**Kick-off: enclosed erector for small folding cartons**

Contract packers of cosmetics and pharmacy goods still open small cartons by hand ahead of filling. They want a free-standing, enclosed machine that turns flat, glued tuck-end sleeves into square boxes, bottom closed and top open. We expect to build 60 a year, to order.

**Work**
- Cartons 40–100 mm long, 25–70 mm wide, 60–170 mm high. Board 0.5 mm, blank up to 30 g, tuck 15 mm. Reference size 70 × 45 × 135 mm.
- At least 15 cartons a minute over the whole range.
- At least 15 minutes between refills.
- One operator changes the size in 30 minutes with hand tools.
- Boxes leave at the front, 800–1000 mm above the floor, for a person or a table to take.

**Site**
- Floor space 2.0 × 1.8 m with doors shut, including everything that sticks out except hose and mains lead. Height up to 2.2 m.
- Up to 400 kg with blanks loaded. Two people must be able to roll it to another line.
- 230 V single phase, 200 W. Compressed air at 0.6–0.8 MPa.
- Clean indoor packing room with paper dust; wiped daily with a neutral cleaner.

**People**
- The work must be visible from all four sides.
- No hand may reach a moving tool in production, the outlet included (ISO 13855). A setter must still be able to watch the tools move with a door open.

It sells as a mid-priced machine: cost counts, but a jam on the customer's line costs us more than a dearer part.

We have a general machine-building shop for machining, sheet work, welding, fitting and wiring. Outside firms supply castings, mouldings, extrusions, printed parts, gears, coatings, motors, pneumatics and controls.

# The design

**Four seconds, thirteen motions**

A blank weighs at most 30 g, so the process forces are small. Time and order are the hard part. The sleeve has to be picked, carried, lowered, parted, squared and held from above. Two dust flaps, the bottom panel and its tuck are then closed, and the box is drawn aside and pushed out. I count thirteen axes.

At 300–400 mm/s for slides, 0.25–0.3 s for quarter turns and 0.5 s for the carrying arm, all strokes out and back add up to 8.1 s. Fifteen a minute allows 4 s. A row of stations would solve that, but it would have to carry half-closed sleeves between them. I keep one forming station and overlap the strokes, which gives 3 s.

Every axis needs only two end positions, so I use air drives with end switches. Thirteen servo axes would share a 200 W supply and add positions that nobody needs. With air, the 24 V loads are 1.5 + 1.4 + 1.4 + 0.6 = 4.9 A, or 118 W. Sixteen valves serve thirteen axes and three vacuum generators.

**One blank from a 12 kg stack**

Away from its glue seam a flat sleeve is two plies of 0.5 mm, so up to 400 blanks make a 400 mm stack of up to 12 kg. Upright above the station, that stack would stand where the forming head comes down, and its lowest blank would carry 118 N. Lying flat, it would need a pusher. I slope it at 45°: the lips at the mouth carry 12 × 9.81 × cos 45° = 83 N of it, and the follower needs only its own weight.

An arm swings 45° between mouth and station. Its cylinder, bore 20 with an 8 rod, pulls with 158 N on 60 mm at the ends of travel, which gives 9.6 N m. An arm of 3 kg hanging 0.15 m to the side needs 4.4 N m. The shaft runs in two 6004 bearings. The left one locates it, and the right one floats against a wave washer. Shock absorbers with stop sleeves meet the crank at both ends.

A second pair of cups lifts the blank 12 mm off the arm's cups. Their rims rise 9 mm as they swing away, so nearly 3 mm remains.

**Squaring the sleeve and shutting the tuck**

All station sizes start at the carton's lower front corner at the bottom crease. A blunt knife rises first and parts the plies. A plate then turns the sleeve square against a rear wall. The axes of this plate and of the panel folder lie 10 mm outside both faces of their creases, so the squaring plate arrives flat and neither shaft stands in the carton's way.

The head comes down 125 mm from 170 mm above the bed; the next blank enters through that space. A blade on the head wipes the tuck over an anvil. Hooked fingers hold the dust flaps while the folder brings the panel down over them. The folder plate stops 30° short of upright, two curved guides curl the tuck into the mouth, and the inserter pushes it home.

The head's cylinder, bore 25, gives 295 N. If a carton jams on its front wall, y 0, the columns at y 220 see 295 × 0.22 = 65 N m. Two 30 mm steel columns bend by about 0.0011 rad over 280 mm, which lifts the head by 0.24 mm at the carton, before the bed's own give.

A cup draws the finished box 150 mm aside and a pusher sends it forward. The chute falls at 24°; card slides on its PTFE cloth from 9°. The largest box with its lid open is 170 + 70 + 15 = 255 mm long, and the chute walls leave 263.

**Covering the range**

Two screws with counters take the large settings: 45 mm of head height and 200 mm of magazine width. Wall, rear finger, guides and retainers move in slots. Anvil, blade, tongue, tuck guides, fingers, folder plate, inserter and follower follow the carton's shape too closely for slots alone, so each size has its own set. That costs the customer tooling, but it avoids a dozen more adjustments.

**A true machine in a welded cabinet**

A welded frame is not accurate enough to carry these tools separately. Everything is therefore built on one 12 mm aluminium deck, which slides in through the front. Its seven M8 screws pass through 14 mm holes, so the welded pads may stand 3 mm off.

At 60 a year, moulds and castings don't pay. Sheet parts are laser-cut and folded, nearly all from 304, which stands daily wiping. Blocks and tool plates are milled from 6061; the deck is laser-cut from it. The pusher, the inserter, the tuck guides and the follower's shoes are acetal, because they rub on card or sheet. The door stile is the exception: eight per machine make 480 a year, enough for an extrusion die, and the profile brings the pin bore and the glazing groove with it.

The panes are 6 mm smoked acrylic. A wide one weighs 4 kg, where glass would weigh 8.4. Acrylic crazes under alcohol, so the manual must insist on the neutral cleaner.

**Hands, air and leads**

Eight coded switches watch the glazed doors, and five more the steel ones. The outlet has to stay open, so a 410 mm tunnel stands behind it with a light curtain inside. With 0.12 s to stop, ISO 13855 asks for 2000 × 0.12 = 240 mm; a hand has 250 mm to go. The curtain's lower beams are muted for 0.6 s after each ejector stroke, long enough for a hand to reach the tools. These therefore all stand still until the whole curtain is active again and clear, and the cycle grows to at least 3 + 0.6 = 3.6 s. The safety relay must check that they do, but their reed switches lead only to the PLC: what the relay is to read has to be worked out.

For setting, a key switch lowers the air to 0.2 MPa, and the air stays on only while a grip is held. A pilot check keeps the head from dropping when the air is dumped.

Controls and valves sit in the bay below. The tools' tubes and leads rise through one lined slot in the deck, lie in ties, climb posts in clips, and arch to a ring on the moving head.

**Building and servicing it**

The frame is welded first, and the hinge holes are reamed in line afterwards. Feet, casters, controls and steel doors follow. Bed, head, arm and magazine are built on the deck in the open, and the deck goes in as one unit. Tunnel, screen and panes come last. Each door lifts out once its two set screws are loosened and its pins drawn back; a steel door's earth strap has to come off too.

**Check against the brief**

- Carton range: the settings cover it. Only the reference size's set is in the model yet; those for the smallest and largest cartons have to be drawn before release. Each size set is to be tested, for jams too.
- 15 a minute: the timetable gives 16, as the tools wait for the muted beams. It has at most 4 − 3.6 = 0.4 s in hand and is to be timed at real stroke speeds. It holds up to 55 mm wide. **Missed above that.** A wider carton stands in the next blank's way, so the arm waits. I estimate 4.2 s, or 14 a minute; with the wait for the muted beams it is up to 4.2 + 0.6 = 4.8 s, or 12 a minute. The arm must hand the blank over 70 − 55 = 15 mm higher, with 15 mm more stroke on the lower cups: 3.6 + 2 × 15 / 300 = 3.7 s, or 16 a minute. Room for the longer arm at magazine and head has to be worked out, and this rate timed too.
- Refill: met; 400 blanks last 400 × 3.6 / 60 = 24 minutes. If the seams' third ply stacks up fully, 400 / 1.5 = 266 blanks still last 16.
- Size change in 30 minutes: to be tested.
- Outlet height: met, 907 mm. A table can't take the boxes yet, as the chute's 8 mm end lip stops them: it must be made removable.
- Floor space: met, about 1770 × 1610 mm over handles and the turning screen. Height: met, 2000 mm.
- Mass: estimated at 340 kg, 352 with blanks; to be weighed.
- Rolling: the casters hang 6 mm clear until the feet are screwed up. Pushing by two people is to be tested.
- Supply: met; 118 W at 24 V is about 131 W from the mains at 90 % efficiency. The cylinders are reckoned at 0.6 MPa, to which the regulator is to be set.
- Cleaning: met with the neutral cleaner only. The vacuum generators have filters against paper dust; how soon it blinds the sensors is to be tested.
- View from four sides: met, through two panes a side, from 905 to 1890 mm above the floor.
- Guarding: the distance isn't shown yet. It allows 250 / 2000 = 0.125 s to stop, and the 0.12 s is assumed. If the measured time is longer, the curtain must stand further from the tools. The muted 0.6 s is to be tested. So is the reach from the bay, as the deck's 40 mm cable slot and the four hollow corner posts are open to bay and chamber alike. By ISO 13857 an arm reaches 850 mm through such a slot, and the tools are nearer, so the steel doors have coded switches too. The model that follows still lacks the relay's check of the waiting tools, the higher hand-over, the removable end lip and the size sets for the smallest and largest cartons: all four hold up its release. Setting with a door open is provided for, and also to be tested.
- Cost: not costed; parts and shop hours have to be added up before release.

One more weak spot is the short outlet. Its sensor holds the cycle at the second waiting carton, and at the first if cartons are longer than about 77 mm at 25 mm wide, or 64 mm at 70 mm wide. Somebody or something has to keep taking them. Whether the buyer can see to that has to be asked; if not, the outlet must be longer.

design.py (build123d, millimetres) builds the pieces and their assembly, and ends with product, the parts list, where each made piece names the folder of its shop programs. Its other words: bodies: what moves as one, the first standing still; joins: how the copies of a body hold; joints: a tree, each at 0 in the pose drawn; stops: copies that meet at the end of a range; loops: pins that close a linkage; couples: gears, screws, belts and cables; cables: drawn only; order: each copy with the way it comes from, and how far; show: about six seconds of the product at work; carries: the load of its use; yearly: how many are made in a year; spec: the ratings, loads, sizes and flows of such a product; drives: what moves each axis; tools: tool points with their payload; tolerances: datums, sizes and fits that matter, by piece. Part 1 of 5:

FILE: design.py
"""Enclosed thirteen air-driven axes in a stainless cabinet with smoked doors."""

from functools import cache
from math import acos, atan2, ceil, cos, degrees, hypot, pi, radians, sin, sqrt, tan

from build123d import *


# ---------------------------------------------------------------- cabinet
WIDTH, DEPTH, HEIGHT = 1360, 1200, 2000
POST, POST_R = 80, 50
POST_LIP = 25  # the punch that forms the corner passes in the 78 between the lips
FRAME_T, SKIN_T, TUBE_R, UPRIGHT_T, BOW, BOW_X = 2, 1.5, 4, 8, 20, (-230, 230)
BASE_Z, BAY_Z, WAIST_Z, SILL_Z, HEADER_Z = 115, 170, 840, 905, 1890
SPANS = (WIDTH - 2 * POST, DEPTH - 2 * POST)  # clear between the posts: front and rear, sides
HEADER_LIP = 25
STRIP_Z, STRIP_H, STRIP_LENGTHS, DIFFUSER_T = 1944, 18, (850, 790), 3
PANEL_GAP, PAN_DEPTH = 2, 20
RECESS_Y, RECESS_Z, RECESS = -250, 552, 280
HATCH_Y, HATCH_W, HATCH_H = 225, 240, 375
BOX_DEPTH = 138
BEAM, BEAM_X, PAD_Y, PAD_T = 40, (-540, -180, 270, 540), 440, 10
DECK_HOLE = 14  # for M8: the welded pads may stand 3 off their places
FOOT_IN, FOOT_D = 42, 80
BOSS_D, BOSS_L = 28, 20
CASTER_X, CASTER_IN, CASTER_D, CASTER_TRAIL, CASTER_AXLE, CASTER_PAD_T = 495, 50, 64, 20, 38, 12
BAY_MID, PANE_MID = (BAY_Z + WAIST_Z) / 2, (SILL_Z + HEADER_Z) / 2
BAY_H, PANE_H = WAIST_Z - BAY_Z, HEADER_Z - SILL_Z

# ---------------------------------------------------------------- doors
PIVOT_IN, PIVOT_R, SEAM, DOOR_GAP = 13, 9.5, 3, 2.5
PIN_D, PIN_L, PIN_OUT, PIN_SCREW, BUSH_D, BUSH_FLANGE = 8, 40, 8, 16, 10, 1  # hinge pins and their bushes
PIN_WINDOW, BOND = (60, 50, 8.5), 1  # middle from the stile's end, length, width; the pane's glue line
PIN_GROOVE = (6.5, 4.5)  # diameter and width of the groove in which a pin's set screw stands
STILE_W, PANE_T, PANE_IN = 45, 6, 3
PANE_GRIP, PEG_X, PEG_PITCH, PEG_PLAY = 18, 23, 400, 2  # three screws peg each pane in its stile; the outer two let it grow
HANDLE_IN, HANDLE_PITCH, HANDLE_OUT = 55, 550, 65
OUTLET_X, OUTLET_TOP = 215, 1025
LATCH_IN, LATCH_GRIP, MULLION, KEEPER = 50, 43, (40, 20), 22
CATCH_IN, CATCH_PITCH, CATCH_UP, CATCH_BACK = 35, 35, 14, 32
KNUCKLE_L, CAM_T, SWITCH_PAD_T, TOP_CATCH_H, TOP_STRIKE_T = 30, 5, 6, 11, 1.5
STEEL_CATCH_IN, STRIKE_SPACER_T = 90, PANE_IN + PANE_T - SKIN_T  # a steel door's switch stands clear of mullion and latch keeper
SHIM_T = 1  # over each door, picked to leave 0.5 of end play

# ---------------------------------------------------------------- carton, and the datum of the station
CARTON_H, CARTON_W = 135, 45
CARTON_L, TUCK, DUST_FLAP, CARD_T, STACK = 70, 15, 28, 0.5, 400
WIDTHS, HEIGHTS = (25, 70), (60, 170)  # the range; lengths are 40 to 100
# Anvil, blade, tongue, tuck guides, fingers, folder plate, inserter and follower are cut for each size of carton; one set is drawn
CARTON_AT = (250, -595)
CREASE_X, CREASE_Y, BED_Z = 100, 110, 1135  # lower front corner of the carton's bottom crease
DECK_T, DECK_GAP, BED_T = 12, 2, 10
LEG_H = BED_Z - BED_T - SILL_Z

# ---------------------------------------------------------------- actuators, to catalogue sizes
GUIDED = {  # compact guided cylinders (MGPM pattern), by bore
    16: dict(w=64, t=33, body=33, gap=5, plate=(62, 25, 8), rod=10, rods=46, front=(54, 16), side=24, bolt=4, rear=(38, 22), port="M5"),
    20: dict(w=83, t=36, body=37, gap=6, plate=(81, 30, 10), rod=12, rods=54, front=(70, 18), side=28, bolt=5, rear=(44, 24), port="G1/8"),
    25: dict(w=93, t=42, body=62, gap=6, plate=(91, 38, 10), rod=16, rods=64, front=(78, 26), side=34, bolt=5, rear=(50, 30), port="G1/8"),  # with air cushions
}
SLIDES = {  # bore, stroke
    "pick": (20, 75), "lower cups": (20, 75), "top plate": (25, 125), "pre-bender": (16, 75),
    "inserter": (16, 75), "take-out": (20, 150), "ejector": (16, 200), "tuck guide": (16, 75),
}
LINK_BORE, LINK_ROD, LINK_CAP, LINK_STROKE, LINK_SHUT, EYE_W, TAIL_W = 20, 8, 27, 50, 190, 12, 16  # round cylinders (ISO 6432) with rod ends
PORTS = {  # thread, pitch, its depth; radius of the throttle's body, and where its tube leaves
    "M5": dict(d=5, pitch=0.8, deep=4, r=4.5, up=9, out=15), "G1/8": dict(d=9.73, pitch=0.907, deep=6.5, r=7, up=11, out=18),
}
LINK_PORTS = (21, 121)
VANE_D, VANE_H, VANE_BOLTS, VANE_PORTS = 42, 29, 36, 28
CUP_D, CUP_H, HOLDER_H, BARB_OUT, BARB_UP = 20, 10, 21, 11, (14, 6)
LOWER_CUP_D = 18
TAKE_CUP_D, TAKE_CUP_H = 14, 11.5  # its bellows stands 1.5 proud of the bed, and the blank is drawn down onto it
AIR_MPA = 0.6

# ---------------------------------------------------------------- transfer
SWING, SWING_Y, SWING_H = 45, 40, 50
SWING_X, SWING_SPAN, HOUSING_T, HOUSING_BOLTS, HOUSING_DOWELS = 160, 110, 20, 56, 24
SHAFT_D, SHAFT_FLAT, JOURNAL_D, BEARING_D, BEARING_W = 25, 9.5, 20, 42, 12  # bearing 6004
BEARING_SEAT, BEARING_FLOAT = BEARING_D + 0.02, 1.5  # the right bearing slides in its seat, against a wave washer
LEVER_T, CRANK_X, CRANK_TAIL, TAIL_H = 12, 76, 42, 8
CRANK_R = LINK_STROKE / 2 / sin(radians(SWING / 2))
CRANK_PIN, SQUARING_PIN = Vector(1, 1, 0).normalized(), Vector(1, -1, 0).normalized()  # how the cross pins lie
ARM_W, ARM_T, ARM_BOLTS, BAR_T = 84, 12, (-28, 0, 28), 8
PICK_CUPS, PICK_SLOT, PICK_V = (30, 95), (18, 105), -12
LIFT_OFF = 12  # the lower cups lift the blank so far off the pick cups, whose rims rise 9 as they swing away
HANDOVER = SLIDES["lower cups"][1] - LIFT_OFF
PICK_R = BED_Z + HANDOVER - SILL_Z - SWING_H
PICK_Y = -SHAFT_FLAT - ARM_T - GUIDED[20]["t"] / 2

# ---------------------------------------------------------------- forming station, from the datum
BED = (-295, 430, 3, 280)
BED_WINDOW = (-165, 110)
LEGS = [(-235, 115), (-235, 255), (45, 255), (405, 255), (405, 25)]
LEG_D, PILOT_D, PILOT_L, WASHER_T = 30, 13, 5, 4
TOOL_T, ANVIL_T, SQUARING_D = 2, 3, 16
HINGE = 10  # each folding axis lies this far outside both faces of its crease
LEVER_R = LINK_STROKE / 2 / sin(radians(45))
LEVER_TIP = LINK_STROKE / 2
LUG_R, LUG_HOLES, ANCHOR_HOLES = 9, (21, 41), (-1, 17)
SQUARING_LUGS, SQUARING_PLATE, SQUARING_BOLTS, SQUARING_T = (20, 228), (30, 120, -44, -3), (40, 75, 110), 4
SQUARING_LEVER = SQUARING_LUGS[0] - LEVER_T - 3
LOWER_AT, LOWER_CUPS, LOWER_V, LOWER_SPARE = (72, 5), (37, 101), 11, (69,)
TAKE_CUP, TAKE_FACE, TAKE_V = (202, 32), 220, 95
BENDER_U, ANVIL_U, ANVIL_TOP, TRIM = -71, 1 - CARTON_W, CARTON_W - 1.5, 8  # the anvil's face, and its top at the end of the stroke
KNIFE_V, KNIFE_TIP, KNIFE_H = 11, -2, 30  # the opening knife rises where the flat sleeve has only its upper ply
INSERTER_L, TONGUE_L, TONGUE_W, TONGUE_T, TONGUE_SLOPE = 95, 15, 36, 0.5, 10
TONGUE_HOLES = [CARTON_L / 2 + a * 11 for a in (-1, 1)]
TUCK_GUIDE_L, TUCK_GUIDE_H, TUCK_ARC, TUCK_ENTRY = 85, 25, (-8, CARTON_W + 0.4), 1  # the arc's centre; the tuck enters so far above the bed
WALL_BOLTS, WALL_TRAVEL = [(35, 115), (110, 115)], 60
EJECT_U, EJECT_FACE, PAD = 217, 105, (120, 30, 15)
BED_EYES = [(35.5, 33), (175, 12)]  # under the smallest carton too
COLUMN_U, COLUMN_V, COLUMN_PITCH, COLUMN_D, COLUMN_H = 80, 220, 100, 30, 420
HEAD_V, HEAD_T, HEAD_REST = 157, 10, CARTON_W + SLIDES["top plate"][1]
CARRIAGE, BLOCK_BOLTS, BLOCK_W = (180, 190, 370, 12), 58, 280  # width, from, to, thickness; bush blocks SC30UU
NUT_PLATE_T, NUT_PLATE_BOLTS, BRIDGE_T = 12, 36, 20
FOLDER_V, FOLDER_PLATE, FOLDER_BOLTS, FOLDER_T = 15, (-43, -17, 4, 66), (-18.5, -25.5), 3
FOLDER_RAISED, FOLDER_SEAT = 30, 19  # from 30 above level the plate takes the panel down to 53, over the dust flaps; the inserter shuts it
FINGER_U, FINGER_OUT, FINGER_DROP, FINGER_T, FINGER_BOLTS, FINGER_STEP = 14, 20, 24, 4, (30, 48), 15
HOOK_R, HOOK_ANGLES = (27, 36), (194, 214, 238, 255)  # about the spindle: radii; the nose, both ends of the inner arc, and the heel
FINGERS = {"front": -FINGER_OUT, "rear": CARTON_L + FINGER_OUT}
BLADE_U, BLADE_H, BLADE_T, BLADE_BOLTS = -CARTON_W - 2, TUCK + 4, 3, [(-84, 150), (-84, 168)]
HEIGHT_RANGE = [w - CARTON_W for w in WIDTHS]
LEAD, NUT_L, NUT_FLANGE, NUT_BOLTS, COUNTER_H, COUNTER_PIN = 2, 20, 5, 27, 31, 22  # Tr12x2
LOCK_T, LOCK_SCREW, LOCK_W, LOCK_FOOT, CLIP_GROOVE, CLIP_T, CLIP_WASHER_T = 12, -14, 32, 5, 8, 1, 2
GUARD_X, GUARD_Y, GUARD_W, GUARD_L, GUARD_H, GUARD_SLOPE, GUARD_FOOT, GUARD_BOLTS = 385, -578, 350, 410, 122, 16, 20, (90, 320)
CURTAIN_Y, CURTAIN_Z, CURTAIN_BOLTS, FULL_EYE = -420, 82, (-55, 55), (-85, 30)  # the eye sees the queue before it backs up into the curtain
CHUTE_X, CHUTE_WALLS, CHUTE_KNEE, CHUTE_TOP, CHUTE_WALL_H = (225, 528), (243, 508), -495, (88, BED_Z - 3), 35
CHUTE_END, CHUTE_BROW, CHUTE_LIP, LINER_T = 2 - DEPTH / 2, 20, 8, 0.3  # level as far as the ejector pushes
CHUTE_SLOPE = atan2(CHUTE_TOP[1] - SILL_Z, CHUTE_BROW - CHUTE_KNEE)
CHUTE_BOLTS = [(234, -505), (519, -505), (270, 105), (460, 105)]

# ---------------------------------------------------------------- magazine, along its stack from the mouth
GUIDE_T, GUIDE_L, GUIDE_START, LEDGE, GUIDE_H = 4, 465, 2.5, 68, (60, 130)
GUIDE_MID = GUIDE_START + GUIDE_L / 2
FLOOR_T = CREASE_Y - SWING_Y - CARTON_W
LEDGE_UP = WIDTHS[1] - CARTON_W  # the guides stand so far above their carriers, to bring the long crease to the datum
WALLS_X = (CREASE_X - CARTON_W - TUCK, CREASE_X + CARTON_H + CARTON_W + TUCK)
SIDE_RANGE = [h - CARTON_H + 2 * (w - CARTON_W) for h, w in zip(HEIGHTS, WIDTHS)]
CARRIER_IN, CARRIER_T, CARRIER_BOLTS, GUIDE_LEG = 22, 20, (-62, 62), (40, 78, 6)
ROD_D, ROD_X, ROD_PITCH, ROD_DROP = 20, (-70, 375), 210, 20
ROD_T = FLOOR_T - GUIDE_T - LEDGE_UP - ROD_DROP
MAGAZINE_POST_X, MAGAZINE_POST_D, CLAMP_OFFSET, CLAMP_H = (-40, 125), 30, 30, 30
CLAMP_SCREWS = ((-20, -CLAMP_OFFSET - 23, 0), (0, 8, -CLAMP_H / 2 - 6))  # across the slits of post and rod
RETAINER_LIP, RETAINER_W, RETAINER_BOLTS, RETAINER_Z, TOP_GUIDE_L, TOP_GUIDE_BOLTS, TOP_BOLT_UP = 4, 16, (48, 61), 12, 64, (16, 48), 45
RETAINER_IN = CARTON_W + TUCK + 18  # set in its slot, so that the lip holds the body of the blank and not its flaps
EYE_AT = (35, 100)
FOLLOWER_W, FOLLOWER_T, SHOE, SHOE_BOLTS = WALLS_X[1] - WALLS_X[0] - 4, 3, (56, 10, 50), (-12, 12)
SHOE_X = FOLLOWER_W / 2 - 50

# ---------------------------------------------------------------- controls
PANEL_Y, PANEL_X, PLATE_Z, PLATE_H, PLATE_T = -260, (-540, -180), 510, 560, 2
VALVE_Y, VALVE_X = 400, BEAM_X[1:3]
PLATE_BOLT_Z = (-240, 0, 240)
RAIL_L, RAIL_Y, RAIL_BOLTS = 360, (170, -110), (-145, 0, 145)  # top-hat rail 35 x 7.5, EN 60715
DUCT_L, DUCT_Y, DUCT_BOLTS = 320, 40, (-125, 125)
DEVICES = {  # rail, x, width, height, depth
    "PLC": (0, 48, 220, 90, 86), "Safety relay": (0, -88, 45, 100, 115), "Terminal strip": (0, -146, 64, 50, 45),
    "Breaker": (1, 110, 36, 82, 70), "Power supply": (1, 20, 40, 125, 113), "Contactor": (1, -80, 45, 75, 80),
}
CONTACTOR_PITCH, FRAME_STUDS = -48, [(x, 65 - DEPTH / 2) for x in (-280, -305, -330)]  # on the front base rail
EARTH_AT, STRAP_ON_DOOR, STRAP_ON_SILL, STUD_L, STUD_FLANGE, TOOTHED_T = (130, -230), (50, 65), (80, 50), 12, 0.8, 0.7
VALVES, SOCKETS, VALVE_PITCH, SOCKET_PITCH, PORT_OUT, SOCKET_OUT = 16, 19, 16, 15, (16, 32), 58
MANIFOLD_AT, MANIFOLD_T, MANIFOLD_BOLTS, SENSOR_BOLTS = (sum(VALVE_X) / 2, 150), 44, [(x, y) for x in (-145, 145) for y in (-20, 20)], [(-60, 0), (60, 0)]
DUMP_AT, SET_UP_AT, DUMP_BOLTS = (-15, -80), (115, -80), [(-32, -16), (32, 16)]
DECK_SLOT = (0, 440, 300, 44)
TIE_UP, CLIP_OFFSET, CLIP_H, CHAIN_IN = 14, 32, 12, 94  # cables lie so far from the face or post that carries them, the door chain so far inside
LOOM_POST, LOOM_HOLDER, LOOM_HOLDER_H = (40, 484), (-60, 158), 70
GRIP_AT, GRIP_BOLTS = (-420, -380), (-32, 32)
GENERATORS = {"take-out vacuum": (255, 270), "lower vacuum": (120, 215), "pick vacuum": (-50, 30)}
GENERATOR_BOLTS, GENERATOR_PORTS, GENERATOR_H = (-36, 36), (-21, -7, 7, 21), 54  # air, switch, twice vacuum
AIR_AT, AIR_BOLTS, AIR_HOLE = (40, -10), [(-40, 24), (40, 24)], (115, -80)
ISOLATOR_AT, ISOLATOR_BOLTS = (10, 40), [(0, -58), (0, 58)]
MAINS_AT, SCREEN_GLAND, FRONT_STOP, PLUG_AT = (440, 300), (-460, 260), (460, 260), (100, 700, 18)
LAMP_AT, LAMP_L, LAMP_STUDS = (-455, 40), 640, (-290, 290)
SCREEN_Z, SCREEN_REACH, SCREEN_ARM_W, SCREEN_ARM_T, SWIVEL_H, SWIVEL_BOLTS = 1250, 330, 60, 10, 44, 48
GUSSET, HOUSING_PLATE = (200, 150, 6), (280, 50, 5)
HOUSING, HOUSING_D, HOUSING_AXIS, COVER_D = 320, 60, 32, 18
SCREEN_UP, SCREEN_CUT, SCREEN_BOLTS = 35, (260, 200), [(x, y) for x in (-137, 137) for y in (-80, 80)]  # 10 inch panel
BUTTONS, BUTTON_Y = {"Stop button": -100, "Key switch": -40, "Start button": 40, "Reset button": 100}, -112
COVER_BOLTS = (-110, 110)

# ---------------------------------------------------------------- ISO screws
PITCH = {3: 0.5, 4: 0.7, 5: 0.8, 6: 1, 8: 1.25, 10: 1.5, 12: 1.75, 16: 2}
CLEAR = {3: 3.4, 4: 4.5, 5: 5.5, 6: 6.6, 8: 9, 10: 11}
CLINCH = {3: (4.2, 6.3, 1.5), 4: (5.4, 7.9, 2)}  # self-clinching nuts: hole, body, height
CAP_HEAD = {4: 7, 5: 8.5, 6: 10, 8: 13, 10: 16}
KEY = {3: 2.5, 4: 3, 5: 4, 6: 5, 8: 6, 10: 8}
SINK_M4, SINK_M5 = (8, 4.5), (10, 5.5)  # counterbores and their depths
PRESS, SLIP, END_PLAY, LEAD_IN = 0.03, 0.03, 0.1, 0.5
DECK_POSITION, FOOT_POSITION = 0.06, 0.03  # zones of the dowel holes in the deck and in a bearing housing's foot

X, Y, Z = Vector(1, 0, 0), Vector(0, 1, 0), Vector(0, 0, 1)
ADD, CUT = Mode.ADD, Mode.SUBTRACT
ON_BASE = (Align.CENTER, Align.CENTER, Align.MIN)


# ================================================================ features
def seat(point, way=Z, across=None):
    """A place at point, with its z along way and its x along across."""
    return Plane(Vector(point), x_dir=across, z_dir=way).location


def lift(points, z):
    return [(x, y, z) for x, y in points]


def polar(r, angle):
    return r * cos(radians(angle)), r * sin(radians(angle))


def corners(dx, dy):
    return [(a * dx / 2, b * dy / 2) for a in (-1, 1) for b in (-1, 1)]


def brick(x0, x1, y0, y1, z0, z1, mode=ADD):
    with Locations(((x0 + x1) / 2, (y0 + y1) / 2, (z0 + z1) / 2)):
        Box(abs(x1 - x0), abs(y1 - y0), abs(z1 - z0), mode=mode)


def patch(x0, x1, y0, y1, mode=ADD):
    with Locations(((x0 + x1) / 2, (y0 + y1) / 2)):
        Rectangle(abs(x1 - x0), abs(y1 - y0), mode=mode)


def outline(*points):
    """A polygon, anticlockwise, where its points say."""
    Polygon(*points, align=None)


def pegs(points, way, d, length, mode=ADD):
    with Locations(*[seat(p, way) for p in points]):
        Cylinder(d / 2, length, align=ON_BASE, mode=mode)


def drill(points, way, d, depth):
    pegs(points, way, d, depth, CUT)


def blind(points, way, d, depth):
    """Holes that end in the drill's point."""
    drill(points, way, d, depth)
    with Locations(*[seat(Vector(p) + way * depth, way) for p in points]):
        Cone(d / 2, 0, 0.3 * d, align=ON_BASE, mode=CUT)


def tap(points, way, d, depth):
    """Blind threads, drilled three pitches deeper."""
    drill(points, way, d, depth)
    blind(points, way, round(d - PITCH[d] + 0.01, 1), depth + 3 * PITCH[d])


def lead_in(points, way, d):
    with Locations(*[seat(p, way) for p in points]):
        Cone(d / 2 + LEAD_IN, d / 2, LEAD_IN, align=ON_BASE, mode=CUT)


def fit_bore(points, way, d, depth):
    """Through bores for a shaft, bush or pilot, with a lead-in at each end."""
    drill(points, way, d, depth)
    lead_in(points, way, d)
    lead_in([Vector(p) + way * depth for p in points], -way, d)


def counterbore(points, way, depth):
    """For M5 socket heads."""
    drill(points, way, CLEAR[5], depth)
    drill(points, way, *SINK_M5)


def countersink(points, way, d, depth):
    """For ISO 10642 heads."""
    drill(points, way, CLEAR[d], depth)
    with Locations(*[seat(p, way) for p in points]):
        Cone(1.12 * d, d / 2, 0.62 * d, align=ON_BASE, mode=CUT)


def hexagon(point, way, flats, length, mode=ADD):
    with BuildSketch(Plane(seat(point, way))) as section:
        RegularPolygon(flats / 2, 6, major_radius=False)
    extrude(section.sketch, length, dir=way, mode=mode)


def turned(*profile):
    """Revolves points (radius, z) about Z."""
    with BuildSketch(Plane.XZ) as half:
        outline(*profile)
    revolve(half.sketch, Axis.Z)


def strip(points, t, radii=None):
    """Section of a bent sheet, t thick to the left of the line through points; the inner radii are t unless given."""
    line = [Vector(p) for p in points]
    left = [Z.cross(b - a).normalized() for a, b in zip(line, line[1:])]
    other = [line[0] + left[0] * t, *[p + (a + b) * t / (1 + a.dot(b)) for p, a, b in zip(line[1:], left, left[1:])], line[-1] + left[-1] * t]
    bends = [(r, a.cross(b).Z > 0) for r, a, b in zip(radii or [t] * len(line), left, left[1:])]
    with BuildSketch() as section:
        with BuildLine():
            FilletPolyline(line, radius=[r + t * outside for r, outside in bends])
            FilletPolyline(other, radius=[r + t * (not outside) for r, outside in bends])
            Line(line[0], other[0])
            Line(line[-1], other[-1])
        make_face()
    return section.sketch


def pan(w, h, depth, t):
    """A sheet with four flanges toward +z, its show face on z = 0; the corners between them stay open."""
    for plane, across, along in ((Plane.XZ, w, h), (Plane.YZ, h, w)):
        extrude(plane * strip([(-across / 2, depth), (-across / 2, 0), (across / 2, 0), (across / 2, depth)], t), along / 2 - 2 * t, both=True)


def tube(w, h, length):
    """Rectangular tube along z, about its middle."""
    with BuildSketch() as section:
        RectangleRounded(w, h, TUBE_R)
        RectangleRounded(w - 2 * FRAME_T, h - 2 * FRAME_T, TUBE_R - FRAME_T, mode=CUT)
    extrude(section.sketch, length / 2, both=True)


def guided_length(axis):
    bore, stroke = SLIDES[axis]
    return GUIDED[bore]["body"] + stroke


def guided_face(axis):
    """From the cylinder's rear end to the face of its tool plate, drawn in."""
    size = GUIDED[SLIDES[axis][0]]
    return guided_length(axis) + size["gap"] + size["plate"][2]


def guided_holes(axis, which):
    """Mounting holes: on the tool plate (front), the rear end (rear), or the side that lies on a bracket (side)."""
    bore, stroke = SLIDES[axis]
    size, first = GUIDED[bore], guided_length(axis) - 17
    if which == "side":
        return [(a * size["side"] / 2, -size["t"] / 2, z) for a in (-1, 1) for z in (first, first - (44 if stroke <= 100 else 110))]
    return lift(corners(*size[which]), guided_face(axis) if which == "front" else 0)


def guided_ports(axis):
    return [(GUIDED[SLIDES[axis][0]]["w"] / 2, 0, z) for z in (12, guided_length(axis) - 12)]


def moved(place, points):
    return [(place * Pos(*p)).position for p in points]


def plan(points, z):
    """The same points, seen from above, at height z."""
    return [(p.X, p.Y, z) for p in points]


# ================================================================ where the units stand
FACES = [Rot(Z=90 * k) * Pos(0, -(DEPTH, WIDTH)[k % 2] / 2, 0) for k in range(4)]  # front, right, rear, left: x along, y inward
INWARD = Rot(X=-90)  # lays a pan on a face, flanges inward
STATION = Pos(CREASE_X, CREASE_Y, BED_Z)
HEAD = STATION * Pos(0, 0, HEAD_REST)
PIVOT = Pos(SWING_X, SWING_Y, SILL_Z + SWING_H)
MAGAZINE = Pos(0, SWING_Y, SILL_Z + SWING_H) * Rot(X=SWING) * Pos(0, 0, PICK_R + SLIDES["pick"][1])
DECK_W = SILL_Z - BED_Z
MOUNTS = {  # each guided cylinder's rear end and stroke, from the datum; the pick's from the swing shaft
    "pick": seat((0, PICK_Y, PICK_R - CUP_H - HOLDER_H - BAR_T - guided_face("pick")), Z, -X),
    "lower cups": seat((*LOWER_AT, DECK_W), Z, X),
    "top plate": seat((COLUMN_U, HEAD_V, HEAD_REST + HEAD_T + guided_face("top plate")), -Z, X),
    "pre-bender": seat((BENDER_U, CARTON_L / 2, DECK_W), Z, Y),
    "inserter": seat((-SLIDES["inserter"][1] - INSERTER_L - guided_face("inserter"), CARTON_L / 2, GUIDED[16]["t"] / 2), X, Y),
    "take-out": seat((TAKE_FACE + guided_face("take-out"), TAKE_V, -BED_T - GUIDED[20]["t"] / 2), -X, Y),
    "ejector": seat((EJECT_U, EJECT_FACE + PAD[2] + guided_face("ejector"), GUIDED[16]["t"] / 2), -Y, X),
    "tuck guide": seat((-SLIDES["tuck guide"][1] - TUCK_GUIDE_L - guided_face("tuck guide"), CARTON_L / 2, -BED_T - GUIDED[16]["t"] / 2), X, -Y),
}
CYLINDERS = {axis: (PIVOT if axis == "pick" else STATION) * mount for axis, mount in MOUNTS.items()}
TOOL_PLATES = {axis: place * Pos(0, 0, guided_face(axis)) for axis, place in CYLINDERS.items()}
STEM_H = -DECK_W - guided_face("lower cups") - BAR_T - CUP_H

# Both folding linkages in one frame: x along the plate, y off its back, z along the axis, the lever's middle on z = 0.
SQUARING_LINK = seat((SQUARING_LEVER, -HINGE, -HINGE), -X, Y)
FOLDER_LINK = seat((-HINGE, FOLDER_V, HINGE), -Y, X)
ANCHOR_X, ANCHOR_Z = LEVER_TIP + LINK_SHUT, (TAIL_W - EYE_W) / 2
SQUARING_LUG_Z = [SQUARING_LEVER - u for u in SQUARING_LUGS]
LUG_PITCH = LEVER_T + 1 + END_PLAY  # from a lever to its lug, over the flange of the bush
FOLDER_LUG_Z = [-LUG_PITCH, LUG_PITCH]
SWING_RISE = SWING_H + CRANK_R - LEVER_TIP
SWING_RUN = sqrt((LINK_SHUT + LINK_STROKE) ** 2 - SWING_RISE**2)
SWING_ANCHOR = seat((CRANK_X + ANCHOR_Z, SWING_Y - SWING_RUN, SILL_Z), -X, -Y)
BEARINGS = [PIVOT * seat((a * SWING_SPAN / 2, 0, 0), -a * X, -a * Y) for a in (-1, 1)]
HOUSINGS = [BEARINGS[0], BEARINGS[1] * Pos(0, 0, -BEARING_FLOAT)]
RODS = moved(MAGAZINE, [(0, ROD_T, GUIDE_MID + a * ROD_PITCH / 2) for a in (-1, 1)])
MAGAZINE_POSTS = [[(x, rod.Y - CLAMP_OFFSET, SILL_Z) for x in MAGAZINE_POST_X] for rod in RODS]
POST_LENGTHS = [round(rod.Z + CLAMP_H / 2 - SILL_Z) for rod in RODS]
DECK_PADS = [(x, a * PAD_Y) for x in BEAM_X for a in (-1, 1)]
DECK_BOLTS = [(x, y) for x, y in DECK_PADS if y > 0 or not CHUTE_X[0] < x < CHUTE_X[1]]  # the pad under the chute only carries
ABSORBERS = [(CRANK_X, SWING_Y + a * CRANK_TAIL) for a in (1, -1)]
COLUMNS = [(COLUMN_U + a * COLUMN_PITCH / 2, COLUMN_V) for a in (-1, 1)]
CARRIAGE_V = HEAD_V + GUIDED[25]["t"] / 2
NUT_W = CARRIAGE[2] + NUT_PLATE_T
COLLARS = {"height": COLUMN_H - 1 - NUT_W - NUT_FLANGE - HEIGHT_RANGE[1],
           "side": WALLS_X[1] - WALLS_X[0] - 2 * CARRIER_IN - CARRIER_T - 1 - NUT_FLANGE + SIDE_RANGE[0]}
TRAVELS = {"height": HEIGHT_RANGE[1] - HEIGHT_RANGE[0], "side": SIDE_RANGE[1] - SIDE_RANGE[0]}


def link_holes(link, lugs):
    """Screws of a linkage's two lugs and its anchor, on the working face of the plate."""
    return moved(link, [(x, -HINGE, z) for z in lugs for x in LUG_HOLES] + [(ANCHOR_X + x, -HINGE, ANCHOR_Z) for x in ANCHOR_HOLES])


def opening(edge_r):
    """How far a door swings before its face meets the edge of its opening."""
    a, b = PIVOT_IN + edge_r, PIVOT_R - edge_r
    return int(10 * degrees(atan2(a, b) + acos((PIVOT_R + edge_r) / hypot(a, b)))) / 10


# ================================================================ cabinet
def make_corner_post():
    with BuildPart() as post:
        section = strip([(POST_LIP, POST), (0, POST), (0, 0), (POST, 0), (POST, POST_LIP)], FRAME_T, [FRAME_T, POST_R - FRAME_T, FRAME_T])
        extrude(section, HEIGHT - SKIN_T - BASE_Z, dir=Z)
    return post.part


def pivot_holes(span):
    return [(a * (span / 2 - PIVOT_IN), PIVOT_R) for a in (-1, 1)]


CATCH_HOLES = [(a * CATCH_IN + b * CATCH_PITCH / 2, CATCH_BACK) for a in (-1, 1) for b in (-1, 1)]


def make_header(side):
    """Channel over the panes, slotted for its status strip."""
    top = HEIGHT - SKIN_T - HEADER_Z
    with BuildPart() as header:
        extrude(Plane.YZ * strip([(HEADER_LIP, top), (0, top), (0, 0), (POST, 0)], FRAME_T), SPANS[side] / 2, both=True)
        with BuildSketch(Plane.XZ):
            with Locations((0, STRIP_Z - HEADER_Z)):
                SlotOverall(STRIP_LENGTHS[side], STRIP_H)
        extrude(amount=-FRAME_T, mode=CUT)
        drill(lift(pivot_holes(SPANS[side]), 0), Z, BUSH_D, FRAME_T)
    return header.part


def rail(side, height, upper, lower):
    """Tube between two posts: z along the face, x inward, y up, reamed for the door bushes in its upper and lower walls."""
    tube(POST, height, SPANS[side])
    for holes, way in ((upper, -Y), (lower, Y)):
        if holes:
            drill([(y - POST / 2, -way.Y * height / 2, x) for x, y in holes], way, BUSH_D, FRAME_T)


def make_waist_rail(side):
    with BuildPart() as waist:
        rail(side, SILL_Z - WAIST_Z, pivot_holes(SPANS[side]), [] if side else pivot_holes(SPANS[side]))
    return waist.part


def make_base_rail(side):
    with BuildPart() as base:
        rail(side, BAY_Z - BASE_Z, [] if side else pivot_holes(SPANS[side]), [])
    return base.part


def make_beam():  # under floor and deck
    with BuildPart() as beam:
        tube(BEAM, BEAM, SPANS[1])
    return beam.part


UPRIGHT_L = SILL_Z - DECK_T - PAD_T - BEAM - BAY_Z


def make_upright():  # carries a backplate
    with BuildPart() as upright:
        Box(BEAM, UPRIGHT_T, UPRIGHT_L)
        drill([(0, -UPRIGHT_T / 2, PLATE_Z + z - BAY_Z - UPRIGHT_L / 2) for z in PLATE_BOLT_Z], Y, 5, UPRIGHT_T)
    return upright.part


def make_mullion():  # stop and keeper of the steel doors
    with BuildPart() as mullion:
        tube(*MULLION, BAY_H)
    return mullion.part


def make_latch_keeper():
    with BuildPart() as keeper:
        tube(KEEPER, KEEPER, HATCH_H)
    return keeper.part


def make_roof():
    with BuildPart() as roof:
        with BuildSketch():
            RectangleRounded(WIDTH, DEPTH, POST_R)
        extrude(amount=SKIN_T)
        drill([(LAMP_AT[0], LAMP_AT[1] + y, 0) for y in LAMP_STUDS], Z, 4, SKIN_T)
    return roof.part


def make_roof_bow():  # keeps the roof from sagging
    with BuildPart() as bow:
        tube(BOW, BOW, DEPTH - 2 * HEADER_LIP)
    return bow.part


def make_bay_floor():
    with BuildPart() as floor:
        with BuildSketch():
            RectangleRounded(SPANS[0] - 2 * DECK_GAP, SPANS[1] - 2 * DECK_GAP, 5)
        extrude(amount=SKIN_T)
        drill([(*MAINS_AT, 0)], Z, 20.5, SKIN_T)
    return floor.part


def make_right_panel():
    with BuildPart() as panel:
        pan(SPANS[1] - 2 * PANEL_GAP, BAY_H, PAN_DEPTH, SKIN_T)
        with BuildSketch():
            with Locations((RECESS_Y, BAY_MID - RECESS_Z)):
                Rectangle(RECESS, RECESS)
            with Locations((HATCH_Y, 0)):
                Rectangle(HATCH_W, HATCH_H)
        extrude(amount=SKIN_T, mode=CUT)
    return panel.part


def make_left_panel():
    with BuildPart() as panel:
        pan(SPANS[1] - 2 * PANEL_GAP, BAY_H, PAN_DEPTH, SKIN_T)
        drill([(SCREEN_GLAND[0], -SCREEN_GLAND[1], 0)], Z, 20.5, SKIN_T)
        drill([(FRONT_STOP[0], -FRONT_STOP[1], 0)], Z, 22.5, SKIN_T)  # IEC 60947-5-1 button hole
    return panel.part


def make_service_recess():
    with BuildPart() as recess:
        pan(RECESS + 2 * FRAME_T, RECESS + 2 * FRAME_T, BOX_DEPTH, FRAME_T)
        drill([(AIR_AT[0] + x, AIR_AT[1] + y, 0) for x, y in AIR_BOLTS], Z, CLINCH[4][0], FRAME_T)
        drill([(*AIR_HOLE, 0)], Z, 20, FRAME_T)
    return recess.part


def make_switch_bracket():  # behind the small door
    half = HATCH_H / 2 + FRAME_T
    with BuildPart() as bracket:
        extrude(Plane.YZ * strip([(-half, BOX_DEPTH), (-half, 0), (half, 0), (half, BOX_DEPTH)], FRAME_T), HATCH_W / 2 + FRAME_T, both=True)
        drill([(ISOLATOR_AT[0] + x, ISOLATOR_AT[1] + y, 0) for x, y in ISOLATOR_BOLTS], Z, CLINCH[4][0], FRAME_T)
        for way in (Y, -Y):
            drill([(HATCH_W / 2 - PIVOT_IN, way.Y * HATCH_H / 2, BOX_DEPTH + SKIN_T - PIVOT_R)], way, BUSH_D, FRAME_T)
    return bracket.part


def make_foot_plate():  # closes the foot of a post
    near, far = FRAME_T + 0.05, POST - FRAME_T - 0.05
    with BuildPart() as plate:
        with BuildSketch() as shape:
            patch(near, far, near, far)
            fillet(shape.vertices().sort_by_distance((0, 0))[0], POST_R - near)
            fillet(shape.vertices().filter_by(lambda v: abs(v.X + v.Y - near - far) < 0.01 or v.X + v.Y > 2 * far - 0.01), 5)
        extrude(amount=PAD_T)
        drill([(FOOT_IN, FOOT_IN, 0)], Z, BOSS_D + 0.2, PAD_T)
    return plate.part


def make_foot_boss():  # welded into its plate from above
    r = BOSS_D / 2
    with BuildPart() as boss:
        turned((8, 0), (r - LEAD_IN, 0), (r, LEAD_IN), (r, BOSS_L), (8, BOSS_L))
    return boss.part


def make_pad(w, h, t, thread):
    """Weld pad with one thread, for a caster or a deck screw."""
    with BuildPart() as pad:
        with BuildSketch():
            RectangleRounded(w, h, 5)
        extrude(amount=t)
        drill([(0, 0, 0)], Z, thread, t)
    return pad.part


def make_caster_pad():
    return make_pad(60, 45, CASTER_PAD_T, 12)


def make_deck_pad():
    return make_pad(28, 50, PAD_T, 8)


def make_switch_pad():  # on the sill for the two switches of a face, under the header for its two catches, and under each steel door's switch
    with BuildPart() as pad:
        with BuildSketch():
            with Locations((0, CATCH_BACK)):
                RectangleRounded(2 * CATCH_IN + CATCH_PITCH + 20, 20, 4)
        extrude(amount=SWITCH_PAD_T)
        drill(lift(CATCH_HOLES, 0), Z, 4, SWITCH_PAD_T)
    return pad.part


def make_diffuser(side):
    with BuildPart() as diffuser:
        with BuildSketch():
            SlotOverall(STRIP_LENGTHS[side] - 0.6, STRIP_H - 0.6)
        extrude(amount=DIFFUSER_T)
    return diffuser.part


# ================================================================ doors: x from the pivot to the free edge
def make_stile():
    """Extruded hinge stile: a round back, a bore for the pins and a glazing groove. Each pin goes in by a window on the inside."""
    edge, groove, half = STILE_W - PIVOT_IN, PANE_IN - PIVOT_R, PANE_H / 2 - DOOR_GAP
    middle, length, width = PIN_WINDOW
    with BuildPart() as stile:
        with BuildSketch():
            patch(0, edge, -PIVOT_R, PIVOT_R)
            Circle(PIVOT_R)
            Circle(PIN_D / 2 - 0.15, mode=CUT)
            patch(edge - PANE_GRIP, edge, groove - BOND, groove + PANE_T + BOND, CUT)
            patch(9, edge - 3, 2.5, PIVOT_R - 2.5, CUT)
        extrude(amount=half, both=True)
        for end in (Z, -Z):
            drill([end * half], -end, PIN_D + SLIP, middle - length / 2 + width)
            lead_in([end * half], -end, PIN_D + SLIP)
            drill([end * (half - PIN_SCREW) + Y * PIVOT_R], -Y, 4, PIVOT_R)
        drill([(PEG_X, PIVOT_R, k * PEG_PITCH) for k in (-1, 0, 1)], -Y, 4, PIVOT_R)
        with BuildSketch(Plane.XZ.offset(-PIVOT_R)):
            with GridLocations(0, 2 * (half - middle), 1, 2):
                SlotOverall(length, width, rotation=90)
        extrude(amount=PIVOT_R + width / 2, mode=CUT)
    return stile.part


def make_pane(side, outlet=False):
    seam, half = SPANS[side] / 2 - PIVOT_IN, PANE_H / 2 - DOOR_GAP
    with BuildPart() as pane:
        with BuildSketch() as shape:
            patch(STILE_W - PIVOT_IN - PANE_GRIP, seam - SEAM / 2, -half, half)
            if outlet:
                patch(STILE_W - PIVOT_IN + 2, seam - OUTLET_X, -half, OUTLET_TOP - PANE_MID, CUT)
                fillet(shape.vertices().filter_by(lambda v: abs(v.Y - OUTLET_TOP + PANE_MID) < 0.01), 8)
        extrude(amount=PANE_T / 2, both=True)
        drill([(seam - HANDLE_IN, a * HANDLE_PITCH / 2, -PANE_T / 2) for a in (-1, 1)], Z, 7, PANE_T)
        drill([(seam - CATCH_IN + a * CATCH_PITCH / 2, CATCH_UP - PANE_H / 2, -PANE_T / 2) for a in (-1, 1)], Z, CLEAR[4], PANE_T)
        for k in (-1, 0, 1):
            drill([(PEG_X, k * PEG_PITCH, -PANE_T / 2)], Z, CLEAR[4] + abs(k) * PEG_PLAY, PANE_T)
    return pane.part


def make_steel_door(reach, height, latch, hand):
    """A folded pan about its own middle; reach: from the pivot to the edge of the opening or the seam."""
    width = door_width(reach)
    with BuildPart() as door:
        pan(width, height - 2 * DOOR_GAP, PAN_DEPTH, SKIN_T)
        for way in (Y, -Y):
            drill([(PIVOT_R - width / 2, -way.Y * (height / 2 - DOOR_GAP), PIVOT_R)], way, PIN_D + 0.5, SKIN_T)
        if latch:
            drill([(width / 2 + SEAM / 2 - LATCH_IN, 0, 0)], Z, 20.5, SKIN_T)
        drill([(width / 2 + SEAM / 2 - STEEL_CATCH_IN + a * CATCH_PITCH / 2, hand * (CATCH_UP - height / 2), 0) for a in (-1, 1)], Z, CLEAR[4], SKIN_T)
    return door.part


def door_width(reach):
    return reach + PIVOT_R - SEAM / 2


BAY_REACH, HATCH_REACH = SPANS[0] / 2 - PIVOT_IN, HATCH_W - PIVOT_IN


def make_latch_door():
    return make_steel_door(BAY_REACH, BAY_H, True, -1)


def make_plain_door():
    return make_steel_door(BAY_REACH, BAY_H, False, 1)


def make_small_door():
    return make_steel_door(HATCH_REACH, HATCH_H, True, 1)


def make_knuckle():  # welded into a door's corner
    r, bore = PIVOT_R - SKIN_T, (PIN_D + SLIP) / 2
    with BuildPart() as knuckle:
        turned((bore, 0), (r - 1.6, 0), (r, 1.6), (r, KNUCKLE_L), (bore, KNUCKLE_L))
        drill([(0, r, PIN_SCREW - SKIN_T)], -Y, 4, r)
    return knuckle.part


def make_door_tongue():  # the latched door shuts on it
    with BuildPart() as tongue:
        with BuildSketch():
            RectangleRounded(28, BAY_H - 70, 3)
        extrude(amount=SKIN_T)
    return tongue.part


def make_strike_spacer():  # brings a steel door's strike up to its switch
    with BuildPart() as spacer:
        with BuildSketch():
            RectangleRounded(48, 16, 2)
        extrude(amount=STRIKE_SPACER_T)
        drill([(a * CATCH_PITCH / 2, 0, 0) for a in (-1, 1)], Z, CLEAR[4], STRIKE_SPACER_T)
    return spacer.part


def make_latch_cam():
    with BuildPart() as cam:
        with BuildSketch():
            with Locations((16, 0)):
                SlotCenterToCenter(32, 24)
            Rectangle(8.2, 8.2, mode=CUT)
        extrude(amount=CAM_T)
    return cam.part


# ================================================================ screen
def make_screen_arm():
    with BuildPart() as arm:
        with BuildSketch():
            patch(0, SCREEN_REACH, -SCREEN_ARM_W / 2, SCREEN_ARM_W / 2)
            with Locations((SCREEN_REACH, 0)):
                Circle(38)
                Circle(10, mode=CUT)
            Circle(POST_R + 0.2, mode=CUT)
        extrude(amount=SCREEN_ARM_T)
        drill([(SCREEN_REACH + a * SWIVEL_BOLTS / 2, 0, 0) for a in (-1, 1)], Z, CLEAR[5], SCREEN_ARM_T)
    return arm.part


def make_arm_gusset():
    """Spreads the arm's moment down the thin post."""
    reach, drop, t = GUSSET
    with BuildPart() as gusset:
        with BuildSketch() as shape:
            outline((0, 0), (0, -drop), (20, -drop), (reach, -15), (reach, 0))
            fillet(shape.vertices().filter_by(lambda v: v.X > 0 and v.Y < 0), 10)
        extrude(amount=t / 2, both=True)
    return gusset.part


def make_housing_plate():
    """Stiffens the housing's floor over the swivel."""
    w, h, t = HOUSING_PLATE
    with BuildPart() as plate:
        with BuildSketch():
            RectangleRounded(w, h, 5)
        extrude(amount=t)
        drill([(0, 0, 0)], Z, 20, t)
        drill([(a * SWIVEL_BOLTS / 2, 0, 0) for a in (-1, 1)], Z, CLEAR[5], t)
    return plate.part


def make_screen_housing():
    with BuildPart() as housing:
        pan(HOUSING, HOUSING, HOUSING_D, SKIN_T)
        with BuildSketch():
            with Locations((0, SCREEN_UP)):
                Rectangle(*SCREEN_CUT)
        extrude(amount=SKIN_T, mode=CUT)
        drill([(x, SCREEN_UP + y, 0) for x, y in SCREEN_BOLTS], Z, CLEAR[4], SKIN_T)
        drill([(x, BUTTON_Y, 0) for x in BUTTONS.values()], Z, 22.5, SKIN_T)  # IEC 60947-5-1 button holes
        drill([(0, -HOUSING / 2, HOUSING_AXIS)], Y, 20, SKIN_T)
        drill([(a * SWIVEL_BOLTS / 2, -HOUSING / 2, HOUSING_AXIS) for a in (-1, 1)], Y, CLEAR[5], SKIN_T)
        for way in (X, -X):
            drill([(-way.X * HOUSING / 2, y, HOUSING_D - 11) for y in COVER_BOLTS], way, CLEAR[3], SKIN_T)
    return housing.part


def make_screen_cover():
    size = HOUSING - 2 * SKIN_T
    with BuildPart() as cover:
        extrude(Plane.XZ * strip([(-size / 2, COVER_D), (-size / 2, 0), (size / 2, 0), (size / 2, COVER_D)], SKIN_T), size / 2 - 0.5, both=True)
        for way in (X, -X):
            drill([(-way.X * size / 2, y, 11) for y in COVER_BOLTS], way, CLINCH[3][0], SKIN_T)
    return cover.part


# ================================================================ backplates
def backplate(uprights):
    pitch = uprights[1] - uprights[0]
    with BuildSketch() as shape:
        RectangleRounded(pitch + BEAM, PLATE_H, 8)
    extrude(shape.sketch, PLATE_T)
    drill([(a * pitch / 2, y, 0) for a in (-1, 1) for y in PLATE_BOLT_Z], Z, 6.5, PLATE_T)


def make_control_plate():
    with BuildPart() as plate:
        backplate(PANEL_X)
        drill([(x, y, 0) for x in RAIL_BOLTS for y in RAIL_Y] + [(x, DUCT_Y, 0) for x in DUCT_BOLTS], Z, CLINCH[4][0], PLATE_T)
        drill([(*EARTH_AT, 0)], Z, 6, PLATE_T)
    return plate.part


def make_valve_plate():
    with BuildPart() as plate:
        backplate(VALVE_X)
        for at, bolts in ((MANIFOLD_AT, MANIFOLD_BOLTS), (DUMP_AT, DUMP_BOLTS), (SET_UP_AT, DUMP_BOLTS)):
            drill([(at[0] + x, at[1] + y, 0) for x, y in bolts], Z, CLINCH[4][0], PLATE_T)
    return plate.part


# ================================================================ deck and transfer
FOOT_THREADS, FOOT_DOWELS = ([(a * pitch / 2, -SWING_H, -HOUSING_T / 2) for a in (-1, 1)] for pitch in (HOUSING_BOLTS, HOUSING_DOWELS))
HOUSING_FEET, HOUSING_PINS = ([p for place in HOUSINGS for p in moved(place, holes)] for holes in (FOOT_THREADS, FOOT_DOWELS))
ANCHOR_FEET = moved(SWING_ANCHOR, [(x, 0, 0) for x in ANCHOR_HOLES])
LEG_FEET = moved(STATION, lift(LEGS, DECK_W))
STANDING = {axis: moved(CYLINDERS[axis], guided_holes(axis, "rear")) for axis in ("lower cups", "pre-bender")}
GENERATOR_HOLES = [(x + dx, y) for x, y in GENERATORS.values() for dx in GENERATOR_BOLTS]
GRIP_HOLES = [(GRIP_AT[0] + x, GRIP_AT[1]) for x in GRIP_BOLTS]


def make_deck():
    x, y, length, width = DECK_SLOT
    with BuildPart() as deck:
        with BuildSketch():
            RectangleRounded(SPANS[0] - 2 * DECK_GAP, SPANS[1] - 2 * DECK_GAP, 10)
            with Locations((x, y)):
                RectangleRounded(length, width, 12, mode=CUT)
        extrude(amount=-DECK_T)
        drill(lift(DECK_BOLTS, 0), -Z, DECK_HOLE, DECK_T)
        drill(plan(HOUSING_FEET, 0), -Z, CLEAR[8], DECK_T)
        for points, d in ((HOUSING_PINS, 6 - PRESS), (LEG_FEET, PILOT_D)):
            drill(plan(points, 0), -Z, d, DECK_T)
            lead_in(plan(points, 0), -Z, d)
        drill([(x, y, 0) for pair in MAGAZINE_POSTS for x, y, _ in pair] + [(*LOOM_POST, 0)], -Z, CLEAR[10], DECK_T)
        drill(plan(ANCHOR_FEET + STANDING["lower cups"] + STANDING["pre-bender"], 0), -Z, CLEAR[5], DECK_T)
        drill(lift(ABSORBERS, 0), -Z, 10, DECK_T)  # M10x1
        drill(lift(CHUTE_BOLTS, 0) + [(GUARD_X + x, GUARD_Y + y, 0) for x, y in GUARD_HOLES], -Z, 5, DECK_T)
        drill(lift(GENERATOR_HOLES + GRIP_HOLES, 0), -Z, 4, DECK_T)
    return deck.part


def make_bearing_housing():
    with BuildPart() as housing:
        with BuildSketch() as shape:
            outline((-40, -SWING_H), (40, -SWING_H), (40, -20), (31, 31), (-31, 31), (-40, -20))
            fillet(shape.vertices().group_by(Axis.Y)[-1], 24)
        extrude(amount=-HOUSING_T)
        drill([(0, 0, 0)], -Z, BEARING_D - 5, HOUSING_T)
        drill([(0, 0, 0)], -Z, BEARING_SEAT, BEARING_W)  # H7, bearing 6004
        lead_in([(0, 0, 0)], -Z, BEARING_SEAT)
        tap(FOOT_THREADS, Y, 8, 16)
        blind(FOOT_DOWELS, Y, 6 + SLIP, 11)
        lead_in(FOOT_DOWELS, Y, 6 + SLIP)
    return housing.part


SHAFT_END = CRANK_X - SWING_X - LEVER_T / 2


def make_swing_shaft():
    """Along z; the arm lies on the flat toward +x."""
    half, r, big = SWING_SPAN / 2, (JOURNAL_D + 0.01) / 2, SHAFT_D / 2
    with BuildPart() as shaft:
        turned((0, SHAFT_END), (r - 1, SHAFT_END), (r, SHAFT_END + 1), (r, -half), (big, -half), (big, half), (r, half),
               (r, half + BEARING_W), (r - 1, half + BEARING_W + 1), (0, half + BEARING_W + 1))  # journals k6
        brick(SHAFT_FLAT, big, -big, big, -ARM_W / 2 - 1, ARM_W / 2 + 1, CUT)
        drill([(SHAFT_FLAT, 0, z) for z in ARM_BOLTS], -X, 6, SHAFT_D)
        drill([Z * (CRANK_X - SWING_X) - CRANK_PIN * 11], CRANK_PIN, 6 - PRESS, 22)
    return shaft.part


def make_crank():
    """Crank with two tails, each of which comes down flat on a shock absorber."""
    with BuildPart() as crank:
        with BuildSketch() as shape:
            Circle(18)
            with Locations((0, CRANK_R / 2)):
                SlotCenterToCenter(CRANK_R, 20, rotation=90)
            for angle in (0, 180 - SWING):
                with Locations(Rot(Z=angle)):
                    patch(0, CRANK_TAIL + 8, -TAIL_H, TAIL_H)
            fillet(shape.vertices().filter_by(lambda v: hypot(v.X, v.Y) < 30), 4)
        extrude(amount=LEVER_T / 2, both=True)
        fit_bore([(0, 0, -LEVER_T / 2)], Z, JOURNAL_D + SLIP, LEVER_T)
        drill([(0, CRANK_R, -LEVER_T / 2)], Z, 6, LEVER_T)
        drill([CRANK_PIN * -18], CRANK_PIN, 6 - PRESS, 42)
    return crank.part

def make_swing_arm():
    holes = [(p.X, p.Z, 0) for p in moved(MOUNTS["pick"], guided_holes("pick", "side"))]
    with BuildPart() as arm:
        with BuildSketch() as shape:
            patch(-ARM_W / 2, ARM_W / 2, -15, max(y for _, y, _ in holes) + 12)
            fillet(shape.vertices(), 5)
            with Locations((0, 65)):
                RectangleRounded(44, 80, 10, mode=CUT)
        extrude(amount=ARM_T)
        drill([(x, 0, 0) for x in ARM_BOLTS], Z, CLEAR[6], ARM_T)
        drill(holes, Z, 5, ARM_T)
    return arm.part


PICK_REACH = CREASE_Y + PICK_V - SWING_Y - PICK_Y


def make_pick_bar():
    first, last = (CREASE_X + u - SWING_X for u in PICK_SLOT)
    with BuildPart() as bar:
        with BuildSketch() as shape:
            Rectangle(ARM_W, 30)
            patch(-15, 15, 0, PICK_REACH)
            patch(first - 10, last + 10, PICK_REACH - 10, PICK_REACH + 9)
            fillet(shape.vertices(), 5)
            with Locations(((first + last) / 2, PICK_REACH)):
                SlotCenterToCenter(last - first, CLEAR[5], mode=CUT)
        extrude(amount=BAR_T)
        drill(lift(corners(*GUIDED[20]["front"]), 0), Z, CLEAR[5], BAR_T)
    return bar.part


def make_anchor():
    """Rear pivot of a round cylinder; it stands on y = 0."""
    with BuildPart() as anchor:
        with BuildSketch() as shape:
            outline((-9, 0), (25, 0), (25, 18), (9, LEVER_TIP + 9), (-9, LEVER_TIP + 9))
            fillet(shape.vertices().group_by(Axis.Y)[-1], 7)
        extrude(amount=LEVER_T / 2, both=True)
        drill([(0, LEVER_TIP, -LEVER_T / 2)], Z, 6, LEVER_T)
        tap([(x, 0, 0) for x in ANCHOR_HOLES], Y, 5, 10)
    return anchor.part


# ================================================================ forming station
def make_bed():
    """An unbroken rib between the notches of the lower cups and the take-out slot carries even the smallest carton."""
    (cup_u, cup_v), stroke = TAKE_CUP, SLIDES["take-out"][1]
    with BuildPart() as bed:
        with BuildSketch() as shape:
            patch(*BED)
            patch(BED_WINDOW[0], 0, 0, BED_WINDOW[1], CUT)
            fillet(shape.vertices().filter_by(lambda v: v.X != 0 or v.Y > 10), 8)
            with Locations(*[(u, 0) for u in LOWER_CUPS + LOWER_SPARE]):
                SlotCenterToCenter(2 * LOWER_V, LOWER_CUP_D + 2, rotation=90, mode=CUT)
            with Locations((cup_u - stroke / 2, cup_v)):
                SlotCenterToCenter(stroke, TAKE_CUP_D + 2, mode=CUT)
        extrude(amount=-BED_T)
        drill(lift(LEGS, -BED_T), Z, PILOT_D, BED_T)
        lead_in(lift(LEGS, -BED_T), Z, PILOT_D)
        drill(lift(COLUMNS, 0), -Z, CLEAR[10], BED_T)
        counterbore(link_holes(SQUARING_LINK, SQUARING_LUG_Z), -Z, BED_T)
        for axis in ("inserter", "tuck guide", "take-out", "ejector"):
            drill(plan(moved(MOUNTS[axis], guided_holes(axis, "side")), 0), -Z, GUIDED[SLIDES[axis][0]]["bolt"], BED_T)
        drill(lift(WALL_BOLTS, 0), -Z, 6, BED_T)
        drill(lift(BED_EYES, 0), -Z, 12, BED_T)  # M12x1
        tap([(0, v, -BED_T / 2 - 1) for v in TONGUE_HOLES], X, 3, 6)
    return bed.part


def make_bed_leg():
    """Its pilots locate the bed on the deck."""
    r, pilot = LEG_D / 2, (PILOT_D - 0.06) / 2
    foot = [(0, -PILOT_L), (pilot - LEAD_IN, -PILOT_L), (pilot, LEAD_IN - PILOT_L), (pilot, 0), (r - 1, 0), (r, 1)]
    with BuildPart() as leg:
        turned(*foot, *[(x, LEG_H - z) for x, z in reversed(foot)])
        tap([(0, 0, -PILOT_L)], Z, 8, 21)
        tap([(0, 0, LEG_H + PILOT_L)], -Z, 8, 21)
    return leg.part


def make_pivot_lug():
    """Bush holder of squaring plate and panel folder; its foot lies on y = 0."""
    with BuildPart() as lug:
        with BuildSketch() as shape:
            Circle(LUG_R)
            patch(0, LUG_HOLES[1] + 8, 0, LUG_R)
            fillet(shape.vertices().filter_by(lambda v: abs(v.X - LUG_R) + abs(v.Y) < 0.01), 3.5)
        extrude(amount=LEVER_T / 2, both=True)
        fit_bore([(0, 0, -LEVER_T / 2)], Z, 12, LEVER_T)  # H7
        drill([(x, 0, 0) for x in LUG_HOLES], Y, 5, LUG_R)
    return lug.part


def make_squaring_shaft():
    """Along z, from the datum; the plate lies on the flat toward +x."""
    start, end = SQUARING_LEVER - LEVER_T / 2 - 1, SQUARING_LUGS[1] + LEVER_T / 2 + 1
    left, right = SQUARING_LUGS[0] + LUG_PITCH - LEVER_T / 2, SQUARING_LUGS[1] - LUG_PITCH + LEVER_T / 2
    flat, r, big = HINGE - SQUARING_T, 4.99, SQUARING_D / 2
    with BuildPart() as shaft:
        turned((0, start), (r - 0.5, start), (r, start + 0.5), (r, left), (big, left), (big, right), (r, right), (r, end - 0.5), (r - 0.5, end), (0, end))
        brick(flat, big, -big, big, SQUARING_PLATE[0] - 1, SQUARING_PLATE[1] + 1, CUT)
        drill([(flat, 0, u) for u in SQUARING_BOLTS], -X, 4, SQUARING_D)
        drill([Vector(0, 0, SQUARING_LEVER) - SQUARING_PIN * 6], SQUARING_PIN, 4 - PRESS, 12)
    return shaft.part


def make_squaring_plate():
    with BuildPart() as plate:
        with BuildSketch() as shape:
            patch(*SQUARING_PLATE)
            fillet(shape.vertices(), 4)
        extrude(amount=-SQUARING_T)
        countersink([(u, -HINGE, 0) for u in SQUARING_BOLTS], -Z, 4, SQUARING_T)
    return plate.part


def make_squaring_lever():
    with BuildPart() as lever:
        with BuildSketch() as shape:
            Circle(LUG_R)
            with Locations((LEVER_R / 2, 0)):
                SlotCenterToCenter(LEVER_R, 16)
            fillet(shape.vertices().filter_by(lambda v: 0 < v.X < LUG_R), 6.5)
        extrude(amount=LEVER_T / 2, both=True)
        fit_bore([(0, 0, -LEVER_T / 2)], Z, 10, LEVER_T)
        drill([(LEVER_R, 0, -LEVER_T / 2)], Z, 6, LEVER_T)
        drill([(0, -LUG_R, 0)], Y, 4 - PRESS, 2 * LUG_R)
    return lever.part


def make_lower_bar():
    with BuildPart() as bar:
        with BuildSketch():
            RectangleRounded(ARM_W, 30, 4)
        extrude(amount=BAR_T)
        countersink(lift(corners(*GUIDED[20]["front"]), BAR_T)[::2], -Z, 5, BAR_T)
        drill([(u - LOWER_AT[0], LOWER_V - LOWER_AT[1], 0) for u in LOWER_CUPS + LOWER_SPARE], Z, 5, BAR_T)
    return bar.part


TAKE_ARM_W = -CUP_H - HOLDER_H


def make_take_out_arm():
    """From the middle of its cylinder's tool plate."""
    u, v, half = TAKE_CUP[0] - TAKE_FACE, TAKE_CUP[1] - TAKE_V, GUIDED[20]["front"][0] / 2
    with BuildPart() as arm:
        with BuildSketch() as shape:
            outline((0, v - 8), (0, half + 8), (-12, half + 8), (-12, v + 16), (u - 7, v + 16), (u - 7, v - 8))
            fillet(shape.vertices().filter_by(lambda p: p.X < 0 and p.Y < 0), 4)
        extrude(amount=-LEVER_T)
        drill([(u, v, 0)], -Z, CLEAR[5], LEVER_T)
        drill([(0, a * half, -LEVER_T / 2) for a in (-1, 1)], -X, CLEAR[5], 12)
    return arm.part
